Subject: Tender for powered walking aids, 800 a year

Dear design office,

Our regional care authority lends walking aids to older people who can still walk but tire quickly on stairs and longer ways. We want to add a powered hip exoskeleton, worn over clothes, that helps each thigh forward and back. The framework contract is for 800 a year. Bids above €2,500 each will not be considered.

Each hip needs 6.4 N m continuously and 16 N m in short peaks. It must follow the thigh at up to 360° per second while giving the continuous torque. One charge must last two hours of walking. With the power off, the legs must still swing freely.

Wearers climb stairs, sit down and step sideways: allow 100° of hip flexion, 20° of extension, 20° of leg spread outward and 10° inward. One size should fit hips 330 to 380 mm broad, waists of 820 to 980 mm and thighs of 440 to 500 mm round. Our staff set it by hand, without tools.

It may weigh 3.2 kg at most. Many of our clients live in old flats with doors of 620 mm clear width, and they must pass these at the widest setting. Nothing may stand out more than 60 mm behind the belt, or they can't sit in a chair.

It will be worn outdoors in showers and in summer, up to 35 °C, and it will be sweated on. Surfaces where a hand may rest must stay below 55 °C. One press must cut the power, whatever the electronics are doing. The product will be assessed to ISO 13482.

Kind regards,
Procurement, Assistive Devices

## Design

## What the hips ask for

A pad about 295 mm from the hip axis turns 16 N m into 16 / 0.295 = 54 N on the thigh; I design for 55 N. In walking the hips push opposite ways. In standing up they push the same way, and 32 N m must reach the wearer's back. The second case sizes the belt's fixing.

## Where the torque comes from, and where it goes

| Choice | Sized at 16 N m | Result |
|---|---|---|
| Motors at the back, cables to the hips | 400 N in a cable on a pulley of 40 mm radius, through bends | friction spoils the free swing |
| Direct drive at the hip | 20 times the 0.8 N m peak of a 58 mm motor | far too heavy |
| Geared drive at the hip | 0.8 N m × 25 × 85% = 17 N m | chosen |
| Drives held by the belt alone | 133 N to and fro at the edges of a 120 mm belt, each stride | belt twists |
| Rigid U-frame round the back | opposed torques cancel in one tube | chosen |

A 50:1 gear would reflect four times the rotor inertia of 25:1, and the unpowered leg would feel it. There is no brake, for the same reason.

## A drive thin enough for a 620 mm door

The motor is a bought outer-rotor set, 58 mm across and 11 thick. Two planetary stages share one ring gear: sun 18, planets 27, ring 72 teeth, 5:1 each. From its inner face to its cover the drive is 47 mm thick.

- **Continuous torque:** 3 A × 0.1 N m/A × 25 × 85% = 6.4 N m.
- **Speed:** 360°/s is 1,500 rpm at the motor. That takes 15.7 V, plus 2.3 V for a cold winding: 18 V, all that six cells still give near empty.
- **Peak torque:** 8 A. Each drive may draw only 6 A from the pack, so at 16 N m and 21.6 V the speed falls to about 260°/s, and further as the pack empties.
- **Output bearing:** the pad lies about 92 mm inboard of it, so with the leg straight it bears 54 N × 0.092 m = 5 N m of tilt; a leg turned 15° in lengthens that arm to about 150 mm and raises the force to about 60 N, which makes about 9 N m. A crossed roller bearing, 40 × 51 × 5, is chosen to take this in 5 mm of width; its maker's moment rating has yet to be compared.
- **Lever:** its neck is 15 × 5 mm. 14.8 N m on 188 mm³ gives 79 MPa in its plane. The pad's offset of 86 mm also twists it, which makes about 110 MPa together, and about 160 MPa with the leg turned 15° in; 7075-T6 yields at about 500 MPa.

The lever meets polyurethane sleeves at 30.7° back and 130.6° forward, outside the controller's limits of 30° and 120°. A guard covers the lever's hub and neck and both stops.

## Following a leg that moves sideways

With a stiff link, 20° of spread would drag a pad 229 mm below the hinge about 78 mm aside. So a free hinge sits 52 mm below the hip axis, with a 6 mm pin and PTFE bushes. Flat faces on the strut's eye stop it at 25° out and 15° in. The pad tilts 10° each way on a shoulder screw.

The strut sweeps 90 mm forward and about 70 mm inward, to the end of the pad's pivot. Milled, it would need a block of about 2 dm³ for some 0.1 kg of metal, so it is investment-cast.

## One frame for narrow and broad hips

Each arm is a 20 × 12 mm tube that slides 30 mm in a 24 × 16 mm cross member. Both drives must sit 14 mm further in, for 330 to 390 mm. The hangers then need a new cut, and the thigh buckles come 28 mm nearer to each other: how they still pass with a leg turned 15° in has to be worked out. A cam lever presses a shoe onto the arm tube with about 2 kN. The shoe needs a notch in the cross member, and an open section twists badly. The clamp's collar therefore has a 3 mm bridge that closes round the uncut tube and leads the torque into it.

Two aluminium brackets carry the cross member to a 2 mm back plate inside the belt. Their screws are 79 mm apart: 16 N m / 79 mm = 203 N each. No plastic lies in this path.

## Heat, rain and the stop key

At rated torque and a walking average of about 100°/s, a drive sheds about 8.8 W through an estimated 0.2 W/K, so its housing runs 44 K above the air. Bare metal would reach 69 °C in a 25 °C room. A moulded cover and hip guard, with air behind them, keep it from hand and hip. A thermistor holds the housing below 70 °C. In 35 °C air that allows 35 K × 0.2 W/K = 7 W, 2 W of it for the gears. So the motor needs a longer stack, with 0.1 N m/A as now but at most 0.55 Ω when warm, or less if a test finds under 0.2 W/K; this also leaves 0.6 V near empty, and thickens the drive.

O-rings and grommets keep out rain and sweat. The stop key is normally closed and sunk in the right arm. Its contact carries the main switch's self-hold, so a press or a broken lead cuts the power without the controller.

## Making 800 a year

The price limit settles two things: both hips share every gear and housing, and the metal housings are milled, since 1,600 of each would hardly repay die-casting tools.

| Pieces | Material | Process, and what it asks |
|---|---|---|
| Gear and motor housings | 6061-T6 | milled; turned and milled; bearing seats in one set-up |
| Suns, planets | 16MnCr5 | hobbed, case-hardened, ground |
| Ring gear | 42CrMo4 | turned, broached right through |
| Output lever | 7075-T6 | milled |
| Struts | A356 | investment-cast, then milled |
| Cross member | 6061-T6 | sawn from drawn tube, notched and drilled |
| Arm tubes | 6061-T6 | bent soft, aged; 44 mm bend radius |
| Brackets, collars, shoes, tube liners | 6061-T6 | milled from flat bar; liners slotted from both ends |
| Back plate | 6061-T6 | laser-cut |
| Arm shells, drive covers | PC-ABS | moulded; even walls, draft |
| Lumbar housing | PC-ABS V0 | moulded |
| Guards, pad shells, buckles | PA6-GF30 | moulded |
| Belt, pads, straps | fabric, foam | die-cut or heat-cut, sewn |

Motors, bearings, cells, keys, O-rings, webbing buckles and screws are bought.

## Leads that never cross a turning joint

Everything electrical stays on the frame side of the hips. One 3.4 mm loom a side, with power and CAN, runs from the lumbar housing through cross member and arm tube, with a slack loop for the width setting. Thin leads serve the keys.

## Assembly and service

Brackets, grommets and collars slide onto the cross member; brackets and collars are bonded. A liner is bonded into each arm tube from its inner end. Each drive is built up on its gear housing, bonded into its arm tube and closed in its shells. The arms then slide in, and struts and pads follow. Belt and harness are sewn complete and screwed on last.

Six screws from behind open the lumbar lid with the belt in place, and every plug of the main board is then within reach. The thigh cushions are on hook tape and come off for washing.

## Check against the brief

| Target | Verdict |
|---|---|
| 800 a year | not shown: the processes suit it, but machine hours and suppliers' capacity for 1,600 drives are to be worked out |
| €2,500 | not costed, which must be done before we bid; shared drive pieces, milled housings and bought motors serve it |
| 6.4 N m continuous | to be tested at 25 °C, where the estimate leaves 1 K and a warm winding sheds more; **missed at 35 °C**, about 5.6 N m at most |
| 16 N m peak | to be tested: 17 N m rests on an estimated 85%, and with gears under 80% the motor needs more torque; the arm tube's wall under the clamp is to be tested |
| 360°/s at continuous torque | met on a charged pack; **missed near empty**, and still to be tested there: 18 V leaves nothing for a warm winding or losses in the leads |
| Two hours | **missed at rated torque**, otherwise to be tested: 69 Wh / 2 h allows 34 W on average, but both hips take 2 × (11 W of work + 8.8 W of heat) = 40 W; six 21700 cells of 5 Ah must give 108 Wh, in a larger lumbar housing with its brackets further apart |
| Free swing without power | to be tested; no brake, 25:1 |
| Flexion 100°, extension 20° | met: 120° and 30° |
| Spread 20° out, 10° in | met: 25° and 15°; inward to be worked out again for drives 14 mm further in, where the thigh buckles come nearer |
| Hips 330–380 mm | **missed at 330 mm**, otherwise to be tested: 358 to 418 mm between the inner screw heads, so 380 mm fits, but a 330 mm hip has 14 mm of air on each side |
| Waist, thigh | to be tested on wearers; laid out for 740–1,100 and 400–560 mm |
| Set without tools | met: cam levers, hook tape, ladder locks |
| 3.2 kg | to be weighed: budget 2.45 kg, pieces add up to about 2.8 kg; larger cells add 0.15 kg, their housing and the motors some more |
| 620 mm door | met: 548 mm at the widest setting |
| 60 mm behind the belt | met: about 52 mm, over the socket cap; the larger cells are 3 mm thicker and make it 55 mm |
| Showers and sweat | to be tested |
| Touch below 55 °C | to be tested; estimated 48 °C in 35 °C air on the cover; the lever's bare fork isn't in that estimate, and needs a sleeve if it runs too hot |
| One press cuts power | to be tested; the circuit is laid out for it, but a main switch that fails closed would keep the power on, so a second one in series has to be worked out |
| ISO 13482 | risk assessment to be worked out, then to be tested |

The weak spot is the arm tube's wall under the clamp. Alone, its 1.5 mm would bear an estimated 219 MPa there at rated torque, and one inner corner might yield slightly at peak; a crack on the stairs could make the wearer fall. A thicker wall would thin the drive's tongue inside the tube, which carries the same torque, so a liner 51 mm long is bonded in along the whole stretch that slides through the clamp. Its walls are at least as thick as the tube's and take at least half the load. That leaves 219 / 2 = 110 MPa at rated torque, and at most 219 / 2 × 16 / 6.4 = 274 MPa at peak, just under the 276 MPa at which 6061-T6 typically yields, but over the 240 MPa that its standards guarantee. A sound bond makes both walls bend as one and lowers this further; by how much, with the shoe's 2 kN included, must be worked out before release. Fatigue isn't settled: 6061-T6 lasts at about 95 MPa, and I can't say how much of the 110 MPa comes and goes with each stride. That sum comes first too, and if either of the two fails, the liner's walls must be thicker. The first lined tubes then get a fatigue test.

The model that follows doesn't yet have longer motors, larger cells with their housing, narrower arms or a second main switch. Nobody should wear the aid until the lined tubes have passed their fatigue test. These four changes must be in before we release it to you.

design.py (build123d, millimetres) builds the pieces and their assembly, and ends with product, the parts list, where each made piece names the folder of its shop programs. Its other words: bodies: what moves as one, the first standing still; joins: how the copies of a body hold; joints: a tree, each at 0 in the pose drawn; stops: copies that meet at the end of a range; couples: gears, screws, belts and cables; cables: drawn only; order: each copy with the way it comes from, and how far; show: about six seconds of the product at work; stands: false if it is held, hung or bolted down; mounted: what a wall, door or bench holds; slings: cloth or cord fast to two bodies; yearly: how many are made in a year; spec: the ratings, loads, sizes and flows of such a product; drives: what moves each axis; tools: tool points with their payload. Part 1 of 4:

FILE: design.py
"""Powered hip exoskeleton: a U-frame round the back, a geared drive at each hip, struts to the thigh pads, belt and harness."""
import functools
from math import acos, asin, atan2, copysign, cos, degrees, hypot, pi, radians, sin, tan
from typing import NamedTuple

from build123d import *


# ---- Skeleton. x is the wearer's left, y his back; heights count from the hip axis.
LEFT, RIGHT = 1, -1
SIDES = (LEFT, RIGHT)
HIP_HEIGHT = 326.5  # above the lowest edge of the thigh cushions
DRIVE_X = 197  # inner face of each drive
ARM_RISE, ARM_REACH = 39, 165  # slope of the arms' plane, and hip axis to cross member in it
HINGE_DROP, HINGE_Z = 52, -6.5  # side hinge below the hip axis, and from the drive's inner face
PAD_IN, PAD_AHEAD, PAD_DOWN = 82, 90, 229  # pad pivot from the side hinge
FLEXION = {LEFT: 6, RIGHT: 0}
SPREAD = {LEFT: 2, RIGHT: -2}
HIP_RANGE, SPREAD_RANGE, TILT, WIDTH_TRAVEL = (-30, 120), (-15, 25), 10, 30

# ---- Fits
PRESS, BEARING_PRESS, DOWEL_PRESS, RING_PRESS, SLIP, BOND = 0.03, 0.01, 0.02, 0.05, 0.04, 0.06  # on diameter
BEARING_BOND, NEEDLE_PLAY = 0.02, 0.01  # a ring set in retaining compound; a G6 bore round needles on an h5 pin
TUBE_PLAY, TUBE_LEAD_IN = 0.4, 0.5  # of a seat or tongue that is bonded to raw tube, whose sizes scatter by 0.2
LEAD_IN = 0.3
DRAFT = 1
CLEAR = {2: 2.2, 2.5: 2.9, 3: 3.4, 4: 4.5}
PITCH = {2: 0.4, 2.5: 0.45, 3: 0.5, 4: 0.7, 5: 0.8}
STANDING = (Align.CENTER, Align.CENTER, Align.MIN)

# ---- Drive; z runs outward from its inner face, x toward the arm. Two planetary stages in one ring
MODULE, SUN_TEETH, PLANET_TEETH, RING_TEETH, PLANETS = 0.6, 18, 27, 72, 3
PRESSURE_ANGLE, BACKLASH = 20, 0.05
ORBIT = MODULE * (SUN_TEETH + PLANET_TEETH) / 2
STAGE = 1 + RING_TEETH / SUN_TEETH
SUN_D, PLANET_D = MODULE * (SUN_TEETH + 2), MODULE * (PLANET_TEETH + 2)
OUTPUT_BEARING, ROTOR_BEARING, SMALL_BEARING, NEEDLE_CAGE = (40, 51, 5), (6, 13, 5), (4, 9, 4), (4, 7, 7)  # bore, outside, width
PLANET_BEARING, ROTOR_FLANGE_D, ROTOR_FLANGE_T = (4, 9, 2.5), 15, 1.1  # a 618/4, and the flange of an F686
END_PLAY = 0.2
LIP_Z, LIP_D = 1.5, 46
SEAT_Z = LIP_Z + OUTPUT_BEARING[2]
CARRIER_TOP, CARRIER_FLANGE_D = SEAT_Z + 1.2, 43
THRUST_WASHER_D, THRUST_WASHER_T, THRUST_PLATE_D, THRUST_PLATE_T = 12, 0.5, 36, 0.3  # the slow planets run between these
SLOW_Z = CARRIER_TOP + THRUST_WASHER_T + END_PLAY / 2
THRUST_PLATE_Z = SLOW_Z + NEEDLE_CAGE[2] + END_PLAY
FAST_CARRIER_Z, FAST_CARRIER_D, FAST_CARRIER_T = THRUST_PLATE_Z + THRUST_PLATE_T, 35, 2.5
FAST_Z, FAST_W, PLANET_LIP_D = FAST_CARRIER_Z + FAST_CARRIER_T + END_PLAY, 4, 7.8
PLANET_LIP_T = (FAST_W - PLANET_BEARING[2]) / 2
RING_TOP, RING_RELIEF_D, RING_LEAD_L = FAST_Z + FAST_W + END_PLAY, 47, 5
RING_PIN_Z, RING_PIN_R, RING_PIN_ANGLE, KEYWAY_W, KEYWAY_R = 19.5, 24.4, 180, 3.1, 24.2
SHIELD_T, SHIELD_BORE = 0.3, 14
PLANET_PIN_D, SLOW_PIN_L, PIN_COLLAR_D = 4, 13.8, 5.2
PLANET_ANGLES = [30 + k * 360 / PLANETS for k in range(PLANETS)]
SUN_SPIGOT_D, SUN_FLATS, SUN_SHOULDER_D = 9, 6.5, 5.5  # both suns have this spigot
# Output face: six M3 on a 30 circle, pilot 20 H7, dowel 3
OUTPUT_PCD, OUTPUT_SCREWS, PILOT_D, PILOT_Z, DOWEL_D, DOWEL_L, DOWEL_ANGLE = 30, 6, 20, -1.5, 3, 8, 90
MAGNET_D, MAGNET_T, MAGNET_EDGE, MAGNET_POCKET_D, MAGNET_NOSE_D, OUTPUT_MAGNET_Z = 6, 2.5, 0.2, 6.1, 9, -5.3
ANVIL_WAY_D = 5.2  # through the output carrier, for a 5 mm anvil under the pilot bearing's inner ring

# Gear housing
FACE_D, FACE_T, HUB_D, HUB_TOP = 76, 1.5, 56, RING_TOP + SHIELD_T
LOBE_ANGLES, LOBE_R, LOBE_W, LOBE_TOP, LOBE_BLEND = (72, 144, 216, 288), 34, 6.4, HUB_TOP - 1.5, 6.2
REGISTER_Z, REGISTER_BLEND, REGISTER_PLAY = 19, 4.5, 0.15  # from here up the hub is as wide as the motor housing's bore
POST_ANGLES, POST_R = (-72, 0, 72), 30.5  # the guard's spacers; the outer two carry the stops
PLUG_X, PLUG_L, PLUG_SCREWS_X, PLUG_CHAMFER, PLUG_LEAD_IN, WIRE_SLOT_W, WIRE_SLOT_Z = 43, 25, (53, 62), 1.7, 1, 5.5, 11.5
NECK_W, PLUG_ROOT_R = 24, 3.2
SENSOR_HOLE_AT, SENSOR_HOLE_D = (27.3, 17), 6  # passes the lead's plug, and takes a grommet

# Motor
PACK_VOLTS, TORQUE_PER_AMP, WINDING_OHMS, RATED_AMPS, PEAK_AMPS, SUPPLY_AMPS = 21.6, 0.1, 0.75, 3, 8, 6  # SUPPLY_AMPS: a drive's limit
ROTOR_D, ROTOR_BORE, STATOR_D, STATOR_BORE, STACK, END_TURN, COILS, COIL_R = 58, 52.4, 51.6, 18, 7, 1.75, 18, (14, 24.5)
ROTOR_HUB_Z, ROTOR_WEB_Z, ROTOR_Z = RING_TOP + 0.1, HUB_TOP + 0.4, HUB_TOP + 1.6
ROTOR_HUB_D, ROTOR_HUB_TOP, ROTOR_LAND_D, WINDING_GAP = 13, ROTOR_Z + 0.3, 7.5, 0.6
STACK_Z = ROTOR_HUB_TOP + WINDING_GAP + END_TURN
ROTOR_BEARING_Z = ROTOR_Z + 0.8
BOSS_Z = ROTOR_BEARING_Z + ROTOR_FLANGE_T
HOLDER_Z, HOLDER_D, HOLDER_BORE, HOLDER_L = ROTOR_BEARING_Z + 2 * ROTOR_BEARING[2], 8, 6.03, 4.6
CUP_BORE, CUP_D, CUP_FLOOR_Z = 59.4, 62.4, STACK_Z + STACK + END_TURN + 0.4
CUP_TOP, CUP_FLANGE_D, CUP_FLANGE_T, STATOR_SHOULDER_D, CUP_HOLE_D = CUP_FLOOR_Z + 1.5, 75, 3.5, 22, 15.5
SEAL_CORD, SEAL_ROOT_D, SEAL_GROOVE_W = 1.5, 72.9, 2
SEAL_Z = LOBE_TOP + CUP_FLANGE_T / 2
LOOM_SLOT_X, LOOM_SLOT, LOOM_Y, SENSOR_LEAD_Y = 33.4, (4.4, 12), -0.8, 3.8
PHASE_SLOT_X, PHASE_SLOT = -22.5, (3.2, 18)
LOOM_D, LEAD_D, THERMISTOR_D, GROMMET_SQUEEZE, PHASE_GROMMET_T = 3.4, 1.6, 1, 0.3, 2.5
BOARD_Z, BOARD_T, DRIVE_BOARD_D, BOARD_FLAT_X = HOLDER_Z + HOLDER_L + 2, 1, 54, 20
BOARD_POST_R, BOARD_POST_D, BOARD_POST_ANGLES = 23.5, 5, (55, 125, 270)
POWER_SOCKET, ENCODER_SOCKET, PHASE_Y, THERMISTOR_Y = (BOARD_FLAT_X, -9), (BOARD_FLAT_X, 4), (-7, 0, 7), 3.5  # where the leads meet the board
SINK_X, SINK, SINK_TOP, GAP_PAD_T = -14, (8, 26), BOARD_Z - 1.7, 1  # the transistors press 0.3 into the gap pad

# Drive cover: radius, height and rounding of each knee of its outside. Its rim is trapped in the arm shells
COVER_WALL, COVER_BORE, COVER_Z, COVER_RIM, COVER_LEAD_IN, COVER_STOP, DRIVE_T = 1.5, 75.2, 17, (1.2, 0.6), 0.6, (1, 20), 47
COVER_R = COVER_BORE / 2 + COVER_WALL
COVER_KNEES = [(COVER_R, 29, 10), (35.4, 41.4, 6), (28.3, DRIVE_T, 5)]

# Output lever, hip guard and side hinge
LEVER_HUB_D, LEVER_Z, LEVER_TOP, LEVER_W = 46, -5.5, -0.5, 15
OUTPUT_SEAL_D, OUTPUT_SEAL_ROOT_D, OUTPUT_SEAL_Z = 43, 43.3, -0.2  # O-ring between the lever's hub and the housing's lip
FORK_X, FORK_W, FORK_GAP, FORK_R, FORK_ROOM = 39, 26, 18.3, 6, 8
FORK_CORNER_R = 1.3
HINGE_PIN_D, PIN_HEAD_D, PIN_HEAD_T, CLIP_GROOVE_D, CLIP_T = 6, 10, 1.8, 5, 0.7
BUSH_D, BUSH_L, BUSH_FLANGE_D, BUSH_FLANGE_T = 8, 8, 12, 1
GUARD_Z, GUARD_CROWN_Z, GUARD_WALL, GUARD_SKIRT_ANGLE = -6, -13.5, 1.8, 62  # the lever runs in a slot too narrow for a finger
GUARD_KNEES = [(FACE_D / 2, -9, 2.6), (23, GUARD_CROWN_Z, 14)]
SPACER_D, SPACER_L, GUARD_WELL_D = 5, 8, 7.4
STOP_D, FLEXION_STOP_D = 12, 14  # the lever meets the sleeves 1 and 11 degrees past its range
HANGER_SCREW_X, HANGER_BOSS_D, HANGER_INSERT_D, INSERT_L = 12, 8, 4, 4
SENSOR_W, SENSOR_Z, SENSOR_PLAY, SENSOR_LEDGE, SENSOR_WALL, POTTING_Z, SENSOR_PADS_Y = 14, -9.7, 0.15, 0.8, 1.2, -6.3, 5.2

# ---- Arm; y runs from the drive up to the cross member
TUBE_H, TUBE_W, TUBE_WALL, TUBE_R, TUBE_END_X = 20, 12, 1.5, 3.5, 32
ARM_W, ARM_H, ARM_BEND_R, ARM_END_X, ARM_EDGE_R, ARM_WALL = 22, 32, 48, 125.5, 6, 1.8
ARM_X = DRIVE_X + ARM_W / 2
SHELL_LIP_IN, SHELL_LIP_H, SHELL_LIP_PLAY = 1.05, 1.2, 0.1
TOE_Y, TOE_IN = 76, 12  # where the arm turns in toward the waist, and by how much
ELBOW_X = ARM_X - (ARM_REACH - TOE_Y) * tan(radians(TOE_IN))
BARREL_D, TAIL_SLOPE, TAIL_BLEND_R = 86, 22, 100
TUBE_TOE_Y, TUBE_BEND_R = 87, 44  # the tube keeps to the outside of the elbow, and the shells' screws pass inside it
TUBE_ELBOW_X = ARM_X - (ARM_REACH - TUBE_TOE_Y) * tan(radians(TOE_IN))
TUBE_BEND_AT = (TUBE_ELBOW_X - TUBE_BEND_R * tan(radians(90 - TOE_IN) / 2), ARM_REACH - TUBE_BEND_R)
SHELL_SCREW_RUN, SHELL_SCREW_TURN, SCREW_ASIDE, SADDLE_PITCH = 12, 60, 7.6, 5.6  # past the toe, and round the elbow
NOSE_SCREW, DRAIN_Y, DRAIN_D = (ARM_X, -35.3), -26, 3  # the drain is at the barrel's lowest point
KEY_X, KEY_Y, KEY_D, KEY_BEZEL_D, KEY_L = ARM_X - 0.5, (26, 46), 7, 8.8, 9
STOP_KEY_Y, STOP_KEY_D, STOP_KEY_BEZEL_D, STOP_KEY_L, STOP_KEY_H = 38, 12, 14, 10, 2  # sunk flush in the right arm
KEY_NUT, KEY_PITCH = (14, 2), 0.75
STOP_SLOT = (WIDTH_TRAVEL + 3, 3.4)
LINER_PAST, LINER_SLOT = 2, (12, 5.6)  # how far the tube's liner outruns the clamp at either end of the setting, and its way for the leads

# ---- Cross member, and the width clamp at each end (x toward the shoe, y across, z along the tube)
CROSS_H, CROSS_W, CROSS_WALL, CROSS_R, CROSS_L, CROSS_NOTCH, NOTCH_R = 24, 16, 1.8, 4, 250, 4.2, 3
CROSS_WAY_X, CROSS_WAY_D, CROSS_WAY_BORE = 10, 7, 5.4  # a round hole and a grommet for each arm's leads
WIPER_L, WIPER_LIP_Z, WIPER_SQUEEZE, WIPER_PLUG_L, WIPER_PLUG_SQUEEZE = 3, 2, 0.4, 4, 0.8
WIPER_LOOM_Y, WIPER_LEADS = -2, (1.5, 3)
RESISTOR, RESISTOR_HOLE_IN, RESISTOR_PIN_L, RESISTOR_PITCH, LUG_T, LUG_L = (21, 15.8, 5), 5.5, 5, 10.2, 0.5, 12  # TO-247
RESISTOR_SPACER_L, RESISTOR_SPACER_WAY_D = 15, 5.2  # its nut bears on a spacer, so that the screw clamps one wall only
COLLAR_L, COLLAR_HALF, COLLAR_FOOT, COLLAR_TOP, SHOE_L, SHOE_FOOT, SHOE_TOP, CLAMP_SCREW_Y = 17.3, 21, -12, 4, 11.5, 5, 11.5, 16.5
BRIDGE_L, BRIDGE_TOP, BRIDGE_HALF = 3, 11, 11  # closes the collar round the cross member, inboard of the notch
CAM_R, CAM_THROW, CAM_PAST, CAM_SWING, CAM_WASHER_T, CAM_NUT_D, CAM_SLOT_W, CAM_STUD_L = 6, 1, 10, 90, 0.8, 6, 4.2, 25
CAM_W, CAM_SLOT_FLOOR, HANDLE_T, HANDLE_KNEE, HANDLE_TURN, HANDLE_L, HANDLE_FOOT = 10, 2, 3, 39, 46, 29, (7, 10)

# ---- Lumbar housing (x across, y up, z toward the belt)
CASE_HALF = [(73, -94, 20), (86, -28, 11), (106, -28, 10), (106, 27, 10)]
CASE_WALL, BASE_DEPTH, BASE_EDGE_R, LID_DEPTH, LID_EDGE_R = 1.6, 24, 4, 24, 8
LID_RIBS_X, LID_TIES_Y, LID_RIB, LID_FOOT = (-25, -10, 10, 21), (-32, -80), (0.9, 6), (-4, 80, 12.3)  # the foot: its y, length and height
BEAD_W, BEAD_H, GROOVE_IN, GROOVE_W, GROOVE_H, TONGUE_PLAY, TONGUE_H, CASE_CORD = 1.3, 3, 0.15, 1.3, 2, 0.1, 1.2, 1.2
CASE_GROMMET_D, CASE_GROMMET_L, CASE_WAY_D = 31, 6, 30
CASE_SCREWS = [(x * s, y) for x, y in ((97, -19.5), (30, 19.2), (68.5, -76)) for s in SIDES]
BRACKET_X, BRACKET_T, BRACKET_WALL, BRACKET_BACK, BRACKET_CHORD, BRACKET_FOOT, BRACKET_SCREWS_Y = 68, 8, 3, 12.6, 2.2, 7.5, (17, -62)
BELT_SCREWS, BELT_SPACER_D, BELT_SPACER_L = [(BRACKET_X * s, y) for y in BRACKET_SCREWS_Y for s in SIDES], 6, 3
CRADLES_Y, RIB_T = (-35, -70), 1.3
CELLS, CELL_D, CELL_L, CELL_PITCH, CELL_Y, CELL_Z, CELL_BUTTON = 6, 18.4, 65, 19, -85, 11.2, (6.6, 1.2)
CELLS_X = [(k - (CELLS - 1) / 2) * CELL_PITCH for k in range(CELLS)]
LINK_T, LINK_W, CELL_PAD = 0.3, 7, (CELLS * CELL_PITCH - 4, 12, 3)
TRAY_W, TRAY_T, TRAY_PLAY, TRAY_END_H, TRAY_SCREW_X, TRAY_POST_H, TRAY_WAY_D = 127, 1.3, 0.4, 15, 60.4, 4.2, 3.5
PROTECTION, PROTECTION_Y = (60, 16, 3), -31.5
MAIN_BOARD, MAIN_BOARD_T, MAIN_BOARD_Y, MAIN_BOARD_Z, MAIN_BOARD_HOLES = (84, 46), 1.6, -60, -TRAY_T - TRAY_POST_H, (76, 38)
LOOM_SOCKET, KEY_SOCKET_X, SOCKETS_Y, CHARGER_SOCKET, BRAKE_SOCKET_X = (40, 9), 15.5, 21, (-40, -6), -27.5  # from the main board's middle
JACK_AT, JACK_L, VENTS_AT, VENT_D, VENT_PITCH, MEMBRANE_D = (-55, -73), 13, (30, -68), 2, 4, 16

# ---- Strut: centre line from the side hinge (outward, back, up), width, thickness, edge radius, and how far its face has turned forward
EYE_W, EYE_T, EYE_R, EYE_L, NOSE_L = 16, 18, 3, 6, 11
STOP_FACE_FROM = 3.5  # the eye's stop faces bear on the fork's floor from here outward
BARREL_L = 25  # of the pad, on an ISO 7379 shoulder screw
NOSE_X = -PAD_IN + BARREL_L / 2
STRUT_ROWS = [
    ((0, 0, -EYE_L), EYE_W, EYE_T, EYE_R, 0),
    ((0, 0, -24), 18, 11, 3.2, 0),
    ((0, 0, -48), 21, 7.5, 3.2, 0),
    ((1, -8, -114), 20, 6, 2.7, 5),
    ((-1, -27, -166), 22, 5.5, 2.4, 18),
    ((-9, -53, -201), 28, 4.6, 2, 38),
    ((-27, -76, -222), 32, 5, 2.2, 62),
    ((NOSE_X + NOSE_L, -PAD_AHEAD, -PAD_DOWN), 25, 12, 4, 90),
]
STRUT_SECTIONS = 26

# ---- Thigh pad: x toward the strut, y toward the thigh, the pivot on the x axis
PAD_W, PAD_H, PAD_CORNER, PAD_WALL, PAD_FRONT, PAD_R, WING_ANGLE = 100, 76, 18, 2.5, 9, 50, 28
LAND_Y, LAND_X, LAND_H, BARREL_FRONT, BARREL_H = 7.45, (-15, 21), 44, -8.5, (37, 25)
PIVOT_D, PAD_SLOT_X, PAD_SLOT_W, PAD_RIM_R = 6, 42, 4.5, 1.2
CUSHION_W, CUSHION_H, CUSHION_T, CUSHION_CORNER = 116, 95, 8, 32
BUCKLE_X, BUCKLE_ENDS, BUCKLE_H, BUCKLE_Z, BUCKLE_WALL = -20, (-23, 27), (47, 60), (5, 13.5), 2
BUCKLE_SINK, BUCKLE_BAR_X, BUCKLE_BAR_W, BUCKLE_EAR = 0.8, -26.5, 4.5, (3, 5)  # the dimple over its screw; the strap's bar between two ears
SNAP_D, SNAP_BASE_T, SNAP_NECK, SNAP_HEAD, SNAP_W, SNAP_H = 16, 1.5, (6, 3), (9, 4.5), 16, 9.7
THIGH_STRAP_W, SLEEVE_H, SLEEVE_T = 38, 70, 5

# ---- Belt and harness
WEB_W, WEB_T, BAR, BAR_PITCH, LOOP = 20, 1.2, 3, 11, 2.4  # LOOP: a strap's middle from the bar's that it wraps
BELT_T, BELT_BINDING, FOAM_T, PATCH_T, BAND_W, BAND_Z = 1.5, 5, 5, 1, 30, 130
PATCH_H, PATCH_Z, HOOK_ENDS, LOOP_ENDS = 80, 115, (32, 59), (55, 62)  # the belt closes from 740 to 1100 round
BACK_PLATE, BACK_PLATE_Y, BACK_PLATE_T, BACK_PLATE_R, BACK_PLATE_RAILS, LUMBAR_PAD_T = (154, 130), -23, 2, 12, (20, 10, 6), 10
BACK_Y, BACK_Z = ARM_REACH * cos(radians(ARM_RISE)), ARM_REACH * sin(radians(ARM_RISE))
BELT_SIDE, BELT_CHEEK, BELT_BREAST, BELT_FRONT, BELT_BACK = 147, 141, 128, 126, BACK_Y - BASE_DEPTH  # its outer face from the body's axis
CHEEK_ANGLE, BREAST_ANGLE = 30, 70
HANGER_W, HANGER_T, RIVET_PITCH, RIVET_Z = 48, 2, 26, 109
SHOULDER_W, SHOULDER_T, FACING_T, BINDING, WELT = 50, 4, 1, 6, (5, 38)
CHEST_Z = 382
# How the straps lie on the wearer: a start (point, turn, lean, slant), and bends (run before it, angle, radius, skew)
SHOULDER_TIP = ((110, -108, 310), 20, 16, 9)
SHOULDER_BENDS, SHOULDER_END = [(150, -38, 85, 35), (106, -59, 50, -12), (112, -80, 72, -14)], 55
SHOULDER_SWEEP = [(125, 6, 300), (310, -42, 300)]  # the pad is cut curved: along, aside, radius
LOCK_AT, SLIDER_AT, SLIDER_T = 36, 83, 2
LOWER_BENDS = [(55, -23, 18, 51), (35, 29, 18, -40)]
HANGER_LEAN, HANGER_FOOT, HANGER_BEND = 26, 20, (22, -40, 10, -14)
YOKE_AT, YOKE_LEAN = (0, 58, 440), 10
CHEST_BUCKLE_X, CHEST_Y, CHEST_LEAN = 16, -158, 16
TAIL_BENDS, TAIL_END = [(50, -140, 6, -44), (70, 50, 10, -60)], 38


# ======== Outlines ========
def polar(r, angle):
    return r * cos(radians(angle)), r * sin(radians(angle))


def outline(corners):
    """A face through corners (x, y), each rounded if it has a radius as its third number."""
    with BuildSketch() as sketch:
        Polygon(*[c[:2] for c in corners], align=None)
        for x, y, r in (c for c in corners if len(c) > 2):
            fillet(sketch.vertices().sort_by_distance((x, y, 0))[0], r)
    face = sketch.face()
    return face if face.normal_at().Z > 0 else -face


def inset(corners, by):
    """The corners of a counter-clockwise outline, moved in by a wall."""
    moved = []
    for before, corner, after in zip(corners[-1:] + corners, corners, corners[1:] + corners[:1]):
        a, b = ((Vector(q[:2]) - Vector(p[:2])).normalized() for p, q in ((before, corner), (corner, after)))
        at = Vector(corner[:2]) + Vector(-a.Y - b.Y, a.X + b.X) * (by / (1 + a.dot(b)))
        moved.append((at.X, at.Y, *(r - copysign(1, a.cross(b).Z) * by for r in corner[2:])))
    return moved


def chamfered(corners):
    """The points of a turned profile (radius, z), each corner broken by its third number."""
    points = []
    for before, corner, after in zip(corners[-1:] + corners, corners, corners[1:] + corners[:1]):
        at = Vector(corner[:2])
        points += [at + (Vector(p[:2]) - at).normalized() * corner[2] for p in (before, after)] if len(corner) > 2 else [at]
    return [(p.X, p.Y) for p in points]


def half_section(corners):
    """A turned profile, ready to revolve about z."""
    return Plane.XZ * outline(chamfered(corners))


def ring_profile(bore, outside, z0, z1, edge=LEAD_IN):
    return [(bore / 2, z0, edge), (outside / 2, z0, edge), (outside / 2, z1, edge), (bore / 2, z1, edge)]


def flank(teeth, tip, root, thinner):
    """Points (radius, angle from the tooth's middle) up one involute flank."""
    pitch_r, pressure = MODULE * teeth / 2, radians(PRESSURE_ANGLE)
    base_r, half = pitch_r * cos(pressure), (pi * MODULE / 2 - thinner) / (2 * pitch_r) + tan(pressure) - pressure
    foot = max(root, base_r)
    points = [(r, degrees(half - tan(acos(base_r / r)) + acos(base_r / r))) for r in (foot, (foot + tip) / 2, tip)]
    return [(root, points[0][1])] * (root < base_r) + points


def ring_flank():
    return flank(RING_TEETH, MODULE * (RING_TEETH / 2 + 1.25), MODULE * (RING_TEETH / 2 - 1), -BACKLASH)


def toothed(teeth, inner=False):
    """A gear's face with a tooth on +x; inner: the hole of a ring gear, with a gap on +x."""
    pitch_r = MODULE * teeth / 2
    side = ring_flank() if inner else flank(teeth, pitch_r + MODULE, pitch_r - 1.25 * MODULE, BACKLASH)
    edges = []
    for k in range(teeth):
        middle, step = k * 360 / teeth, 360 / teeth
        up, down = ([polar(r, middle + way * a) for r, a in side] for way in (-1, 1))
        for points in (up, down):
            edges += [Edge.make_line(*points[:2])] * (len(points) > 3) + [Edge.make_three_point_arc(*points[-3:])]
        edges.append(Edge.make_three_point_arc(up[-1], polar(side[-1][0], middle), down[-1]))
        edges.append(Edge.make_three_point_arc(down[0], polar(side[0][0], middle + step / 2),
                                               polar(side[0][0], middle + step - side[0][1])))
    face = Face(Wire(edges))
    return face if face.normal_at().Z > 0 else -face


def pin(d, at, length, taper=0, along=(0, 0, 1)):
    """A round boss or core pin that starts at a point and narrows by its draft."""
    plane = Plane(at, z_dir=along)
    return Solid.make_cone(d / 2, d / 2 - length * tan(radians(taper)), length,
                           plane) if taper else Solid.make_cylinder(d / 2, length, plane)


def dome(rim_z, knees, wall):
    """A moulded cap from its rim, by way of its knees (radius, z, rounding), to its flat crown. With a wall: the room inside."""
    side, below = [(r, abs(z - rim_z), rounding) for r, z, rounding in knees], -10
    (rim_r, skirt, _), height = side[0], side[-1][1]
    with BuildPart() as cap:
        with BuildSketch(Plane((0, 0, rim_z), x_dir=(1, 0, 0), z_dir=(0, copysign(1, rim_z - knees[-1][1]), 0))):
            add(outline(inset([(below, below), (rim_r + (skirt - below) * tan(radians(0.6)), below), *side, (below, height)], wall)))
            Rectangle(2 * rim_r, 2 * height, align=Align.MIN, mode=Mode.INTERSECT)
        revolve()
    return cap.part


# ======== Cloth, webbing and foam: cut flat, then laid round the body ========
def curled(angle, radius):
    """Where a sheet has got to after rolling up by an angle."""
    centre = Pos(0, 0, copysign(radius, angle))
    return centre * Rot(0, -angle, 0) * centre.inverse()


def moved(place, *point):
    return (place * Pos(*point)).position


class Strip:
    """The middle layer of a sheet that runs along +x of its flat pattern: flats, with rolled bends between them."""

    def __init__(self, start):
        self.flats, self.bends, self.length = [start], [], 0

    def roll(self, line, angle, radius):
        self.bends.append((line, angle, radius))
        self.flats.append(self.flats[-1] * line * curled(angle, radius) * Pos(-radius * radians(abs(angle)), 0) * line.inverse())
        return self

    def run(self, length):
        self.length += length
        return self

    def bend(self, angle, radius, skew=0):
        """Rounds the corner that the strip has reached; a skew bend twists it."""
        lead, arc = (v * radius / cos(radians(skew)) for v in (tan(radians(abs(angle) / 2)), radians(abs(angle))))
        self.roll(Pos(self.length - lead, 0) * Rot(0, 0, skew), angle, radius)
        return self.run(arc - 2 * lead)

    def flat(self, point, k=-1):
        """A point of the product in the flat pattern, by way of the k-th flat."""
        return moved(self.flats[k].inverse(), point)

    def to(self, point, radius=0):
        """Turns toward a point in its own plane of bending, and runs there."""
        way = self.flat(point) - Vector(self.length, 0)
        return (self.bend(degrees(atan2(way.Z, way.X)), radius) if radius else self).run(way.length)

    def land(self, face, radius):
        """Runs on until it meets a plane, and lies down on it."""
        origin = self.flat(face.position)
        normal = self.flat(moved(face, 0, 0, 1)) - origin
        self.length, way = origin.dot(normal) / normal.X, copysign(1, normal.X)
        return self.bend(-way * degrees(acos(normal.Z)), radius, degrees(atan2(way * normal.Y, way * normal.X)))

    def follow(self, under, lift, first=0, last=None):
        """Goes with another strip through its bends, a distance above it."""
        for flat, (line, angle, radius) in list(zip(under.flats, under.bends))[first:last]:
            self.roll(self.flats[-1].inverse() * flat * Pos(0, 0, lift) * line, angle, radius - copysign(1, angle) * lift)
        return self

    def back(self):
        """The same strip, run from its far end."""
        about = Pos(self.length, 0) * Rot(0, 0, 180)
        strip = Strip(self.flats[-1] * about).run(self.length)
        for line, angle, radius in self.bends[::-1]:
            strip.roll(about * line * Pos(radius * radians(abs(angle)), 0) * Rot(0, 0, 180), angle, radius)
        return strip

    def span(self, k):
        """Where the k-th flat begins and ends."""
        def crossing(line, across):
            at, way = moved(line, across, 0), moved(line, 0, 1) - line.position
            return at.X - at.Y * way.X / way.Y
        start = crossing(self.bends[k - 1][0], self.bends[k - 1][2] * radians(abs(self.bends[k - 1][1]))) if k else 0
        return start, crossing(self.bends[k][0], 0) if k < len(self.bends) else self.length


def through(corners, up):
    """A strip through corners (point, radius) that lie in one plane; up is its outer side at the start."""
    first, second = corners[0][0], corners[1][0]
    strip = Strip(Plane(first, x_dir=second - first, z_dir=up).location)
    for (_, radius), (point, _) in zip(corners, corners[1:]):
        strip.to(point, radius)
    return strip


class Cut(NamedTuple):
    """A soft piece: how it lies, its flat pattern, thickness, punched holes (x, y, d) and the corners of its windows."""
    strip: Strip
    corners: list
    thick: float
    holes: tuple = ()
    windows: tuple = ()


def band(x0, x1, width, radius=0):
    return [(x, y, *[radius] * bool(radius)) for x, y in ((x0, -width / 2), (x1, -width / 2), (x1, width / 2), (x0, width / 2))]


def webbing(strip, width=WEB_W, holes=()):
    return Cut(strip, band(0, strip.length, width), WEB_T, holes)


def draped(cut):
    """The flat pattern as it lies: its flats extruded, its bends lofted."""
    strip, blank = cut.strip, outline(cut.corners)
    low, high = min(c[1] for c in cut.corners) - 20, max(c[1] for c in cut.corners) + 20
    openings = [Pos(x, y) * Face(Wire.make_circle(d / 2)) for x, y, d in cut.holes] + [outline(window) for window in cut.windows]
    rest, parts = blank.cut(*openings) if openings else blank, []
    for flat, (line, angle, radius) in zip(strip.flats, strip.bends):
        parts += [flat * Solid.extrude(Pos(0, 0, -cut.thick / 2) * f, (0, 0, cut.thick))
                  for f in split(rest, Plane(line * Rot(0, 90, 0)), Keep.BOTTOM, Mode.PRIVATE).faces()]
        arc, steps, sections = radius * radians(abs(angle)), max(4, round(abs(angle) / 7)), []
        for k in range(steps + 1):
            ruling = line * Pos(arc * k / steps, 0)
            ends = sorted(moved(ruling.inverse(), v.center()).Y
                          for v in blank.intersect(ruling * Edge.make_line((0, 2 * low), (0, 2 * high))).vertices())
            sections.append(flat * line * curled(angle * k / steps,
                                                 radius) * Wire.make_polygon([(0, ends[y], z * cut.thick / 2)
                                                                              for y, z in ((0, -1), (-1, -1), (-1, 1), (0, 1))]))
        parts.append(Solid.make_loft(sections))
        rest = split(rest, Plane(line * Pos(arc, 0) * Rot(0, 90, 0)), Keep.TOP, Mode.PRIVATE)
    parts += [strip.flats[-1] * Solid.extrude(Pos(0, 0, -cut.thick / 2) * f, (0, 0, cut.thick)) for f in rest.faces()]
    with BuildPart() as piece:
        add(parts[0].fuse(*parts[1:], glue=True, tol=1e-4))
    return piece.part


# ======== Hip drive ========
LOBES = [polar(LOBE_R, a) for a in LOBE_ANGLES]
POSTS = [polar(POST_R, a) for a in POST_ANGLES]
PLANET_PINS = [polar(ORBIT, a) for a in PLANET_ANGLES]
OUTPUT_HOLES = [polar(OUTPUT_PCD / 2, k * 360 / OUTPUT_SCREWS) for k in range(OUTPUT_SCREWS)]
DOWEL_AT = polar(OUTPUT_PCD / 2, DOWEL_ANGLE)
BOARD_POSTS = [polar(BOARD_POST_R, a) for a in BOARD_POST_ANGLES]
PLUG_W, PLUG_T = (size - 2 * TUBE_WALL - TUBE_PLAY for size in (TUBE_H, TUBE_W))
TUBE_Z = (ARM_W - TUBE_W) / 2
PLUG_Z, PLUG_TOP = TUBE_Z + TUBE_WALL, TUBE_Z + TUBE_WALL + PLUG_T  # the screws draw the tongue against the tube's inner wall
REGISTER_D = CUP_BORE - REGISTER_PLAY
POST_THREAD, LOBE_THREAD = 5.8, 6  # full thread


def tapped(d, thread):
    """Depth of a blind hole for so much full thread."""
    return thread + 3 * PITCH[d]


def hub_outline(tongue, d=HUB_D, blend=LOBE_BLEND):
    """The gear housing's hub with its four lobes, and the tongue that plugs into the arm tube."""
    with BuildSketch() as sketch:
        Circle(d / 2)
        with PolarLocations(0, 5):
            SlotCenterPoint((HUB_D / 2, 0), (LOBE_R, 0), LOBE_W)
        with Locations((HUB_D / 2 + 10, 0)):
            Rectangle(24, LOBE_W, mode=Mode.SUBTRACT)
        Circle(d / 2)
        if tongue:
            side = [(HUB_D / 3, NECK_W / 2), (PLUG_X - PLUG_ROOT_R, NECK_W / 2), (PLUG_X - PLUG_ROOT_R, PLUG_W / 2, PLUG_ROOT_R),
                    (PLUG_X + PLUG_L - PLUG_LEAD_IN, PLUG_W / 2), (PLUG_X + PLUG_L, PLUG_W / 2 - PLUG_LEAD_IN)]
            add(outline([(x, -y, *r) for x, y, *r in side] + side[::-1]))
        fillet([v for v in sketch.vertices() if abs(hypot(v.X, v.Y) - d / 2) < 0.01 and abs(v.Y) > LOBE_W], blend)
    return sketch.face()


def make_gear_housing():
    """Its round register, set in flange sealant, shuts the motor housing. Its tongue is bonded into the arm tube with epoxy."""
    with BuildPart() as housing:
        extrude(hub_outline(True), PLUG_TOP)
        with BuildSketch():
            with Locations((PLUG_X + PLUG_L, 0)):
                Rectangle(2 * (PLUG_X + PLUG_L), 2 * TUBE_H)
            Circle(FACE_D / 2, mode=Mode.SUBTRACT)
        extrude(amount=PLUG_Z, mode=Mode.SUBTRACT)
        chamfer([e for e in housing.edges() if e.center().X > PLUG_X + 1 and e.bounding_box().size.Z < 0.01], PLUG_CHAMFER)
        with BuildSketch(Plane.XY.offset(WIRE_SLOT_Z)):
            SlotCenterPoint((PLUG_X + PLUG_L, 0), (LOOM_SLOT_X, 0), WIRE_SLOT_W)
        extrude(amount=TUBE_W, mode=Mode.SUBTRACT)
        Cylinder(FACE_D / 2, FACE_T, align=STANDING)
        extrude(hub_outline(False), REGISTER_Z)
        extrude(Pos(0, 0, REGISTER_Z) * hub_outline(False, REGISTER_D, REGISTER_BLEND), LOBE_TOP - REGISTER_Z)
        add(pin(REGISTER_D, (0, 0, LOBE_TOP), HUB_TOP - LOBE_TOP))
        revolve(half_section([(0, 0), (LIP_D / 2 + LEAD_IN, 0), (LIP_D / 2, LEAD_IN), (LIP_D / 2, LIP_Z), (OUTPUT_BEARING[1] / 2, LIP_Z),
                              (OUTPUT_BEARING[1] / 2, HUB_TOP - LEAD_IN), (OUTPUT_BEARING[1] / 2 + LEAD_IN, HUB_TOP), (0, HUB_TOP)]),
                mode=Mode.SUBTRACT)
        with Locations(*[(x, y, LOBE_TOP) for x, y in LOBES]):
            Hole(2.5 / 2, tapped(2.5, LOBE_THREAD))
        with Locations(Plane.XY.rotated((180, 0, 0))), Locations(*POSTS):
            Hole(3 / 2, tapped(3, POST_THREAD))
        add(pin(SENSOR_HOLE_D, (*SENSOR_HOLE_AT, 0), FACE_T), mode=Mode.SUBTRACT)
        add([pin(3, (x, 0, 0), PLUG_TOP) for x in PLUG_SCREWS_X], mode=Mode.SUBTRACT)
        add(pin(DOWEL_D - DOWEL_PRESS, (0, 0, RING_PIN_Z), HUB_D, along=(*polar(1, RING_PIN_ANGLE), 0)), mode=Mode.SUBTRACT)
    return housing.part


RING_TIP_R, RING_R, RING_LEAD_R = MODULE * (RING_TEETH / 2 - 1), (OUTPUT_BEARING[1] + RING_PRESS) / 2, (OUTPUT_BEARING[1] - SLIP) / 2
RING_PROFILE = [(RING_RELIEF_D / 2, SEAT_Z), (RING_LEAD_R, SEAT_Z, 0.5), (RING_LEAD_R, SEAT_Z + RING_LEAD_L),
                (RING_R, SEAT_Z + RING_LEAD_L + LEAD_IN), (RING_R, RING_TOP, LEAD_IN), (RING_TIP_R, RING_TOP), (RING_TIP_R, SLOW_Z),
                (RING_RELIEF_D / 2, SLOW_Z)]


def make_ring_gear():
    """Its lead slips into the bore, and the keyway finds the housing's pin before the press begins. The lead takes retaining compound."""
    with BuildPart() as ring:
        revolve(half_section(RING_PROFILE))
        extrude(toothed(RING_TEETH, inner=True), RING_TOP, mode=Mode.SUBTRACT)
        with PolarLocations(KEYWAY_R + KEYWAY_W / 2, 1, RING_PIN_ANGLE):
            Box(KEYWAY_W, KEYWAY_W, RING_TOP, align=STANDING, mode=Mode.SUBTRACT)
    return ring.part


def gear(profile, teeth, z0, z1):
    """A turned blank, hobbed between two heights."""
    with BuildPart() as wheel:
        revolve(half_section(profile))
        with BuildSketch(Plane.XY.offset(z0)):
            Circle(MODULE * teeth)
            add(toothed(teeth), mode=Mode.SUBTRACT)
        extrude(amount=z1 - z0, mode=Mode.SUBTRACT)
    return wheel.part


RACE_R, PLANET_SEAT_R = (NEEDLE_CAGE[1] + NEEDLE_PLAY) / 2, (PLANET_BEARING[1] + BEARING_BOND) / 2
SLOW_PLANET_PROFILE = [(RACE_R, 0, LEAD_IN), (PLANET_D / 2, 0), (PLANET_D / 2, NEEDLE_CAGE[2]), (RACE_R, NEEDLE_CAGE[2], LEAD_IN)]
FAST_PLANET_PROFILE = [(PLANET_LIP_D / 2, 0, 0.2), (PLANET_D / 2, 0), (PLANET_D / 2, FAST_W), (PLANET_SEAT_R, FAST_W, LEAD_IN),
                       (PLANET_SEAT_R, PLANET_LIP_T), (PLANET_LIP_D / 2, PLANET_LIP_T)]


def make_slow_planet():
    return gear(SLOW_PLANET_PROFILE, PLANET_TEETH, 0, NEEDLE_CAGE[2])


def make_fast_planet():
    """Its bearing is bonded in against the lip before it goes on its pin."""
    return gear(FAST_PLANET_PROFILE, PLANET_TEETH, 0, FAST_W)


PIN_JOURNAL_R, PIN_COLLAR_TOP = (PLANET_BEARING[0] - BEARING_BOND) / 2, FAST_CARRIER_T + END_PLAY + PLANET_LIP_T
FAST_PIN_L = PIN_COLLAR_TOP + PLANET_BEARING[2] + LEAD_IN
FAST_PIN_PROFILE = [(0, 0), (PLANET_PIN_D / 2, 0, LEAD_IN), (PLANET_PIN_D / 2, FAST_CARRIER_T), (PIN_COLLAR_D / 2, FAST_CARRIER_T),
                    (PIN_COLLAR_D / 2, PIN_COLLAR_TOP), (PIN_JOURNAL_R, PIN_COLLAR_TOP), (PIN_JOURNAL_R, FAST_PIN_L, LEAD_IN), (0, FAST_PIN_L)]


def make_fast_pin():
    """Its collar stops on the carrier, and holds the bearing's inner ring off it."""
    with BuildPart() as planet_pin:
        revolve(half_section(FAST_PIN_PROFILE))
    return planet_pin.part


PILOT_BEARING_Z, FAST_CARRIER_TOP = CARRIER_TOP - SMALL_BEARING[2], FAST_CARRIER_Z + FAST_CARRIER_T
SPIGOT_R = (SUN_SPIGOT_D + PRESS) / 2
SUN_PROFILE = [(0, PILOT_BEARING_Z), (SMALL_BEARING[0] / 2, PILOT_BEARING_Z, LEAD_IN), (SMALL_BEARING[0] / 2, CARRIER_TOP),
               (SUN_SHOULDER_D / 2, CARRIER_TOP), (SUN_SHOULDER_D / 2, SLOW_Z), (SUN_D / 2, SLOW_Z), (SUN_D / 2, THRUST_PLATE_Z),
               (SPIGOT_R, THRUST_PLATE_Z), (SPIGOT_R, FAST_CARRIER_TOP, LEAD_IN), (0, FAST_CARRIER_TOP)]

def sun(profile, z0, z1):
    """A sun gear; two flats on the spigot above its teeth carry the torque."""
    with BuildPart() as wheel:
        add(gear(profile, SUN_TEETH, z0, z1))
        with Locations(*[(0, way * (SUN_FLATS / 2 + 2), z1) for way in (-1, 1)]):
            Box(SUN_D, 4, SUN_D, align=STANDING, mode=Mode.SUBTRACT)
    return wheel.part


def make_slow_sun():
    return sun(SUN_PROFILE, SLOW_Z, THRUST_PLATE_Z)


MAGNET_Z, JOURNAL_R = HOLDER_Z + HOLDER_L - MAGNET_T, (ROTOR_BEARING[0] - BEARING_BOND) / 2
SHAFT_PROFILE = [(0, FAST_Z), (SUN_D / 2, FAST_Z), (SUN_D / 2, ROTOR_HUB_Z), (SPIGOT_R, ROTOR_HUB_Z), (SPIGOT_R, ROTOR_HUB_TOP, LEAD_IN),
                 (ROTOR_LAND_D / 2, ROTOR_HUB_TOP), (ROTOR_LAND_D / 2, ROTOR_BEARING_Z), (JOURNAL_R, ROTOR_BEARING_Z),
                 (JOURNAL_R, MAGNET_Z, LEAD_IN), (0, MAGNET_Z)]


def make_rotor_shaft():
    """The fast sun is cut on it."""
    return sun(SHAFT_PROFILE, FAST_Z, ROTOR_HUB_Z)


def sun_socket(play=0):
    with BuildSketch() as sketch:
        Circle((SUN_SPIGOT_D + play) / 2)
        Rectangle(SUN_D, SUN_FLATS + SLIP + play, mode=Mode.INTERSECT)
    return sketch.face()


def make_thrust_plate():
    """Clamped between the slow sun and the fast carrier: a closed, hard face for the slow planets and their cages."""
    with BuildPart() as plate:
        with BuildSketch():
            Circle(THRUST_PLATE_D / 2)
            add(sun_socket(0.2), mode=Mode.SUBTRACT)
        extrude(amount=THRUST_PLATE_T)
    return plate.part


FAST_CARRIER_PROFILE = [(0, 0), (FAST_CARRIER_D / 2, 0, LEAD_IN), (FAST_CARRIER_D / 2, FAST_CARRIER_T, LEAD_IN), (0, FAST_CARRIER_T)]
LIGHTENING_D, LIGHTENING_AT = 8.5, [polar(11.5, a + 60) for a in PLANET_ANGLES]


def make_fast_carrier():
    with BuildPart() as carrier:
        revolve(half_section(FAST_CARRIER_PROFILE))
        extrude(sun_socket(), FAST_CARRIER_T, mode=Mode.SUBTRACT)
        with Locations(*PLANET_PINS):
            Hole((PLANET_PIN_D - DOWEL_PRESS) / 2)
        with Locations(*LIGHTENING_AT):
            Hole(LIGHTENING_D / 2)
    return carrier.part


PILOT_SEAT_R, ROTOR_SEAT_R = ((bearing[1] - BEARING_PRESS) / 2 for bearing in (SMALL_BEARING, ROTOR_BEARING))
CARRIER_PROFILE = [(ANVIL_WAY_D / 2, OUTPUT_MAGNET_Z + MAGNET_T), (MAGNET_POCKET_D / 2, OUTPUT_MAGNET_Z + MAGNET_T),
                   (MAGNET_POCKET_D / 2, OUTPUT_MAGNET_Z, LEAD_IN), (MAGNET_NOSE_D / 2, OUTPUT_MAGNET_Z, LEAD_IN), (MAGNET_NOSE_D / 2, PILOT_Z),
                   ((PILOT_D - SLIP) / 2, PILOT_Z, 0.5), ((PILOT_D - SLIP) / 2, LIP_Z), (OUTPUT_BEARING[0] / 2, LIP_Z, 0.5),
                   (OUTPUT_BEARING[0] / 2, SEAT_Z), (CARRIER_FLANGE_D / 2, SEAT_Z), (CARRIER_FLANGE_D / 2, CARRIER_TOP, LEAD_IN),
                   (PILOT_SEAT_R, CARRIER_TOP, LEAD_IN), (PILOT_SEAT_R, PILOT_BEARING_Z), (3.5, PILOT_BEARING_Z),
                   (3.5, PILOT_BEARING_Z - 1), (ANVIL_WAY_D / 2, PILOT_BEARING_Z - 1)]


def make_output_carrier():
    with BuildPart() as carrier:
        revolve(half_section(CARRIER_PROFILE))
        for places, d in ((PLANET_PINS, PLANET_PIN_D - DOWEL_PRESS), (OUTPUT_HOLES, 3), ([DOWEL_AT], DOWEL_D - DOWEL_PRESS)):
            with Locations(*places):
                Hole(d / 2)
    return carrier.part


RIM_R = (ROTOR_BORE - BOND) / 2
ROTOR_HUB_PROFILE = [(0, ROTOR_HUB_Z), (ROTOR_HUB_D / 2, ROTOR_HUB_Z), (ROTOR_HUB_D / 2, ROTOR_WEB_Z), (ROTOR_D / 2, ROTOR_WEB_Z),
                     (ROTOR_D / 2, ROTOR_Z - 0.3), (RIM_R, ROTOR_Z - 0.3), (RIM_R, ROTOR_HUB_TOP), (0, ROTOR_HUB_TOP)]
ROTOR_WINDOWS, ROTOR_WINDOW_D = [polar(17, 60 * k) for k in range(6)], 12


def make_rotor_hub():
    with BuildPart() as hub:
        revolve(half_section(ROTOR_HUB_PROFILE))
        extrude(sun_socket(), ROTOR_HUB_TOP, mode=Mode.SUBTRACT)
        with Locations(*ROTOR_WINDOWS):
            Hole(ROTOR_WINDOW_D / 2)
    return hub.part


HOLDER_PROFILE = ring_profile(HOLDER_BORE, HOLDER_D, 0, HOLDER_L, 0.2)


def make_magnet_holder():
    """Closes the rotor's bearing stack and carries the encoder magnet."""
    with BuildPart() as holder:
        revolve(half_section(HOLDER_PROFILE))
    return holder.part


def make_grease_shield():
    with BuildPart() as shield:
        with BuildSketch():
            Circle(OUTPUT_BEARING[1] / 2 - 0.2)
            Circle(SHIELD_BORE / 2, mode=Mode.SUBTRACT)
        extrude(amount=SHIELD_T)
    return shield.part


CUP_OUTSIDE = [(CUP_FLANGE_D / 2, LOBE_TOP), (CUP_FLANGE_D / 2, SEAL_Z - SEAL_GROOVE_W / 2), (SEAL_ROOT_D / 2, SEAL_Z - SEAL_GROOVE_W / 2),
               (SEAL_ROOT_D / 2, SEAL_Z + SEAL_GROOVE_W / 2), (CUP_FLANGE_D / 2, SEAL_Z + SEAL_GROOVE_W / 2),
               (CUP_FLANGE_D / 2, LOBE_TOP + CUP_FLANGE_T, LEAD_IN), (CUP_D / 2, LOBE_TOP + CUP_FLANGE_T), (CUP_D / 2, CUP_TOP, 1.5)]
CUP_INSIDE = [(CUP_HOLE_D / 2, CUP_TOP), (CUP_HOLE_D / 2, HOLDER_Z - ROTOR_FLANGE_T),  # a bearing's flange seats on each end of the boss
              (ROTOR_SEAT_R, HOLDER_Z - ROTOR_FLANGE_T, LEAD_IN), (ROTOR_SEAT_R, BOSS_Z, LEAD_IN),
              ((STATOR_BORE - BOND) / 2, BOSS_Z, LEAD_IN), ((STATOR_BORE - BOND) / 2, STACK_Z + STACK),
              (STATOR_SHOULDER_D / 2, STACK_Z + STACK), (STATOR_SHOULDER_D / 2, CUP_FLOOR_Z), (CUP_BORE / 2, CUP_FLOOR_Z),
              (CUP_BORE / 2, LOBE_TOP, LEAD_IN)]
BOARD_THREAD = 3.2


def cup_islands():
    """Three posts for the board, and the pad that cools its transistors."""
    with BuildSketch() as sketch:
        with Locations(*BOARD_POSTS):
            Circle(BOARD_POST_D / 2)
        with Locations((SINK_X, 0)):
            RectangleRounded(*SINK, 2)
    return sketch.faces().sort_by(SortBy.AREA)


def make_motor_housing():
    with BuildPart() as cup:
        revolve(half_section(CUP_OUTSIDE + CUP_INSIDE))
        for island, top in zip(cup_islands(), (BOARD_Z, BOARD_Z, BOARD_Z, SINK_TOP)):
            extrude(Pos(0, 0, CUP_TOP) * island, top - CUP_TOP)
        with Locations(*[(x, y, BOARD_Z) for x, y in BOARD_POSTS]):
            Hole(2 / 2, tapped(2, BOARD_THREAD))
        with Locations(*LOBES):
            Hole(CLEAR[2.5] / 2)
        with BuildSketch():
            for x, (width, length) in ((LOOM_SLOT_X, LOOM_SLOT), (PHASE_SLOT_X, PHASE_SLOT)):
                with Locations((x, 0)):
                    SlotOverall(length, width, 90)
        extrude(amount=CUP_TOP, mode=Mode.SUBTRACT)
    return cup.part


def grommet(slot, height, leads):
    """Fills a slot of the motor housing round its leads (y, d), so that nothing passes the cover's O-ring by."""
    with BuildPart() as plug:
        with BuildSketch():
            SlotOverall(slot[1] + GROMMET_SQUEEZE, slot[0] + GROMMET_SQUEEZE, 90)
            for y, d in leads:
                with Locations((0, y)):
                    Circle(d / 2, mode=Mode.SUBTRACT)
        extrude(amount=height)
    return plug.part


def make_loom_grommet():
    return grommet(LOOM_SLOT, CUP_FLANGE_T, [(LOOM_Y, LOOM_D), (SENSOR_LEAD_Y, LEAD_D)])  # slit with a knife to go over the leads


def make_phase_grommet():
    return grommet(PHASE_SLOT, PHASE_GROMMET_T, [(y, LEAD_D) for y in PHASE_Y] + [(THERMISTOR_Y, THERMISTOR_D)])


def make_drive_cover():
    """Plastic, since the hands rest on it: it stays cool enough to touch over a motor housing at its limit of 70 C."""
    (ledge, land), inner = COVER_RIM, COVER_BORE / 2
    with BuildPart() as cover:
        add(dome(COVER_Z, COVER_KNEES, 0))
        revolve(half_section([(inner, COVER_Z), (COVER_R + ledge, COVER_Z), (COVER_R + ledge, COVER_Z + land),
                              (inner, COVER_Z + land + ledge + COVER_WALL)]))
        add(dome(COVER_Z, COVER_KNEES, COVER_WALL), mode=Mode.SUBTRACT)
        revolve(half_section([(0, COVER_Z), (inner + COVER_LEAD_IN, COVER_Z), (inner, COVER_Z + 3 * COVER_LEAD_IN),
                              (0, COVER_Z + 3 * COVER_LEAD_IN)]), mode=Mode.SUBTRACT)
    return cover.part


def lever_outline():
    with BuildSketch() as sketch:
        Circle(LEVER_HUB_D / 2)
        side = [(0, LEVER_W / 2), (FORK_X - 5, LEVER_W / 2), (FORK_X, FORK_W / 2), (HINGE_DROP + FORK_R, FORK_W / 2)]
        Polygon(*[(x, -y) for x, y in side], *side[::-1], align=None)
        fillet([v for v in sketch.vertices() if v.X < FORK_X - 1 and abs(v.Y) > 1], 8)
    return sketch.face()


def fork_gap():
    return outline([(HINGE_DROP - FORK_ROOM, -FORK_GAP / 2, FORK_CORNER_R), (HINGE_DROP + 2 * FORK_R, -FORK_GAP / 2),
                    (HINGE_DROP + 2 * FORK_R, FORK_GAP / 2), (HINGE_DROP - FORK_ROOM, FORK_GAP / 2, FORK_CORNER_R)])


SINK_D = {3: 6.8}  # countersink for an ISO 10642 head


def make_output_lever():
    with BuildPart() as lever:
        with BuildSketch(Plane.XZ):
            Polygon((-LEVER_HUB_D, LEVER_Z), (FORK_X, LEVER_Z), (FORK_X, HINGE_Z - FORK_R), (HINGE_DROP, HINGE_Z - FORK_R),
                    (HINGE_DROP, LEVER_TOP), (-LEVER_HUB_D, LEVER_TOP), align=None)
            with Locations((HINGE_DROP, HINGE_Z)):
                Circle(FORK_R)
                Circle(HINGE_PIN_D / 2, mode=Mode.SUBTRACT)
        extrude(amount=LEVER_HUB_D, both=True)
        extrude(lever_outline(), 2 * FORK_W, both=True, mode=Mode.INTERSECT)
        extrude(fork_gap(), 2 * FORK_W, both=True, mode=Mode.SUBTRACT)
        add(pin(LEVER_HUB_D, (0, 0, LEVER_TOP), OUTPUT_SEAL_Z - LEVER_TOP))
        add(pin(OUTPUT_SEAL_ROOT_D, (0, 0, LEVER_TOP), LIP_Z - LEVER_TOP))  # carries the O-ring, and clamps the bearing's inner ring
        chamfer(lever.edges().group_by(Axis.Z)[-1], LEAD_IN)
        revolve(half_section([(0, LEVER_Z), (PILOT_D / 2, LEVER_Z), (PILOT_D / 2, LIP_Z - LEAD_IN), (PILOT_D / 2 + LEAD_IN, LIP_Z),
                              (0, LIP_Z)]), mode=Mode.SUBTRACT)
        with Locations(*[Pos(x, y, LEVER_Z) * Rot(180, 0, 0) for x, y in OUTPUT_HOLES]):
            CounterSinkHole(CLEAR[3] / 2, SINK_D[3] / 2, counter_sink_angle=90)
        with Locations(DOWEL_AT):
            Hole((DOWEL_D + PRESS) / 2)
    return lever.part


HANGER_SCREWS = [(way * HANGER_SCREW_X, 0) for way in (-1, 1)]


def sensor_outline(grown):
    return outline(band(-SENSOR_W / 2 - grown, SENSOR_W / 2 + grown, SENSOR_W + 2 * grown, 2 + grown))


def make_hip_guard():
    """Covers the turning lever and both its stops, and carries the hanger and the potted encoder.

    Its skirt stands on the gear housing; its screws bear on spacers that pass through it.
    """
    down, depth, r = (0, 0, -1), GUARD_Z - GUARD_CROWN_Z, FACE_D / 2
    with BuildPart() as fittings:
        with BuildSketch(Plane.XY.offset(GUARD_Z)):
            for angle in POST_ANGLES:
                SlotCenterPoint(polar(r, angle), polar(POST_R, angle), GUARD_WELL_D + 3)
        extrude(amount=-depth, taper=-DRAFT)
        add([pin(HANGER_BOSS_D, (x, y, GUARD_CROWN_Z + INSERT_L + 2), depth, -DRAFT, down) for x, y in HANGER_SCREWS])
        extrude(Pos(0, 0, POTTING_Z) * sensor_outline(SENSOR_PLAY + SENSOR_WALL), depth, dir=down, taper=-DRAFT)
        extrude(Pos(0, 0, SENSOR_Z) * sensor_outline(SENSOR_PLAY), depth, taper=-DRAFT, mode=Mode.SUBTRACT)
        extrude(Pos(0, 0, SENSOR_Z) * sensor_outline(-SENSOR_LEDGE), depth, dir=down, taper=DRAFT, mode=Mode.SUBTRACT)
        with Locations((0, SENSOR_W / 2, SENSOR_Z + BOARD_T)):  # a notch grips the lead
            Box(LEAD_D, 4 * SENSOR_WALL, depth, align=STANDING, mode=Mode.SUBTRACT)
    with BuildPart() as skirt:
        revolve(Rot(0, 0, -GUARD_SKIRT_ANGLE) * half_section([(r - GUARD_WALL + 0.1, GUARD_Z), (r, GUARD_Z), (r - 0.1, 0),
                                                              (r - GUARD_WALL + 0.2, 0)]), revolution_arc=2 * GUARD_SKIRT_ANGLE)
        for way in (-1, 1):  # its ends have draft
            end = Rot(0, 0, way * GUARD_SKIRT_ANGLE) * Pos(0, 0, GUARD_Z) * Rot(way * (DRAFT - 90), 0, 0)
            split(bisect_by=Plane(end), keep=Keep.BOTTOM)
    with BuildPart() as guard:
        add(dome(GUARD_Z, GUARD_KNEES, 0))
        add(dome(GUARD_Z, GUARD_KNEES, GUARD_WALL) - fittings.part, mode=Mode.SUBTRACT)
        add(skirt.part)
        for x, y in POSTS:
            add([pin(SPACER_D + 0.1, (x, y, GUARD_Z), depth, along=down), pin(GUARD_WELL_D, (x, y, -SPACER_L), depth, -DRAFT, down)],
                mode=Mode.SUBTRACT)
        add([pin(HANGER_INSERT_D, (x, y, GUARD_CROWN_Z), INSERT_L + 0.6) for x, y in HANGER_SCREWS], mode=Mode.SUBTRACT)
    return guard.part


def sleeve(outside):
    with BuildPart() as buffer:
        Cylinder(outside / 2, -GUARD_Z, align=STANDING)
        Hole(SPACER_D / 2)
    return buffer.part


def make_stop_sleeve():
    """Ends the extension."""
    return sleeve(STOP_D)


def make_flexion_sleeve():
    """On the upper post of each drive."""
    return sleeve(FLEXION_STOP_D)


def make_drive_board():
    with BuildPart() as board:
        Cylinder(DRIVE_BOARD_D / 2, BOARD_T, align=STANDING)
        split(bisect_by=Plane.YZ.offset(BOARD_FLAT_X), keep=Keep.BOTTOM)  # both sockets open at this edge, where a finger reaches them
        with Locations(*[(x, -y) for x, y in BOARD_POSTS]):  # it lies face down
            Hole(CLEAR[2] / 2)
    return board.part
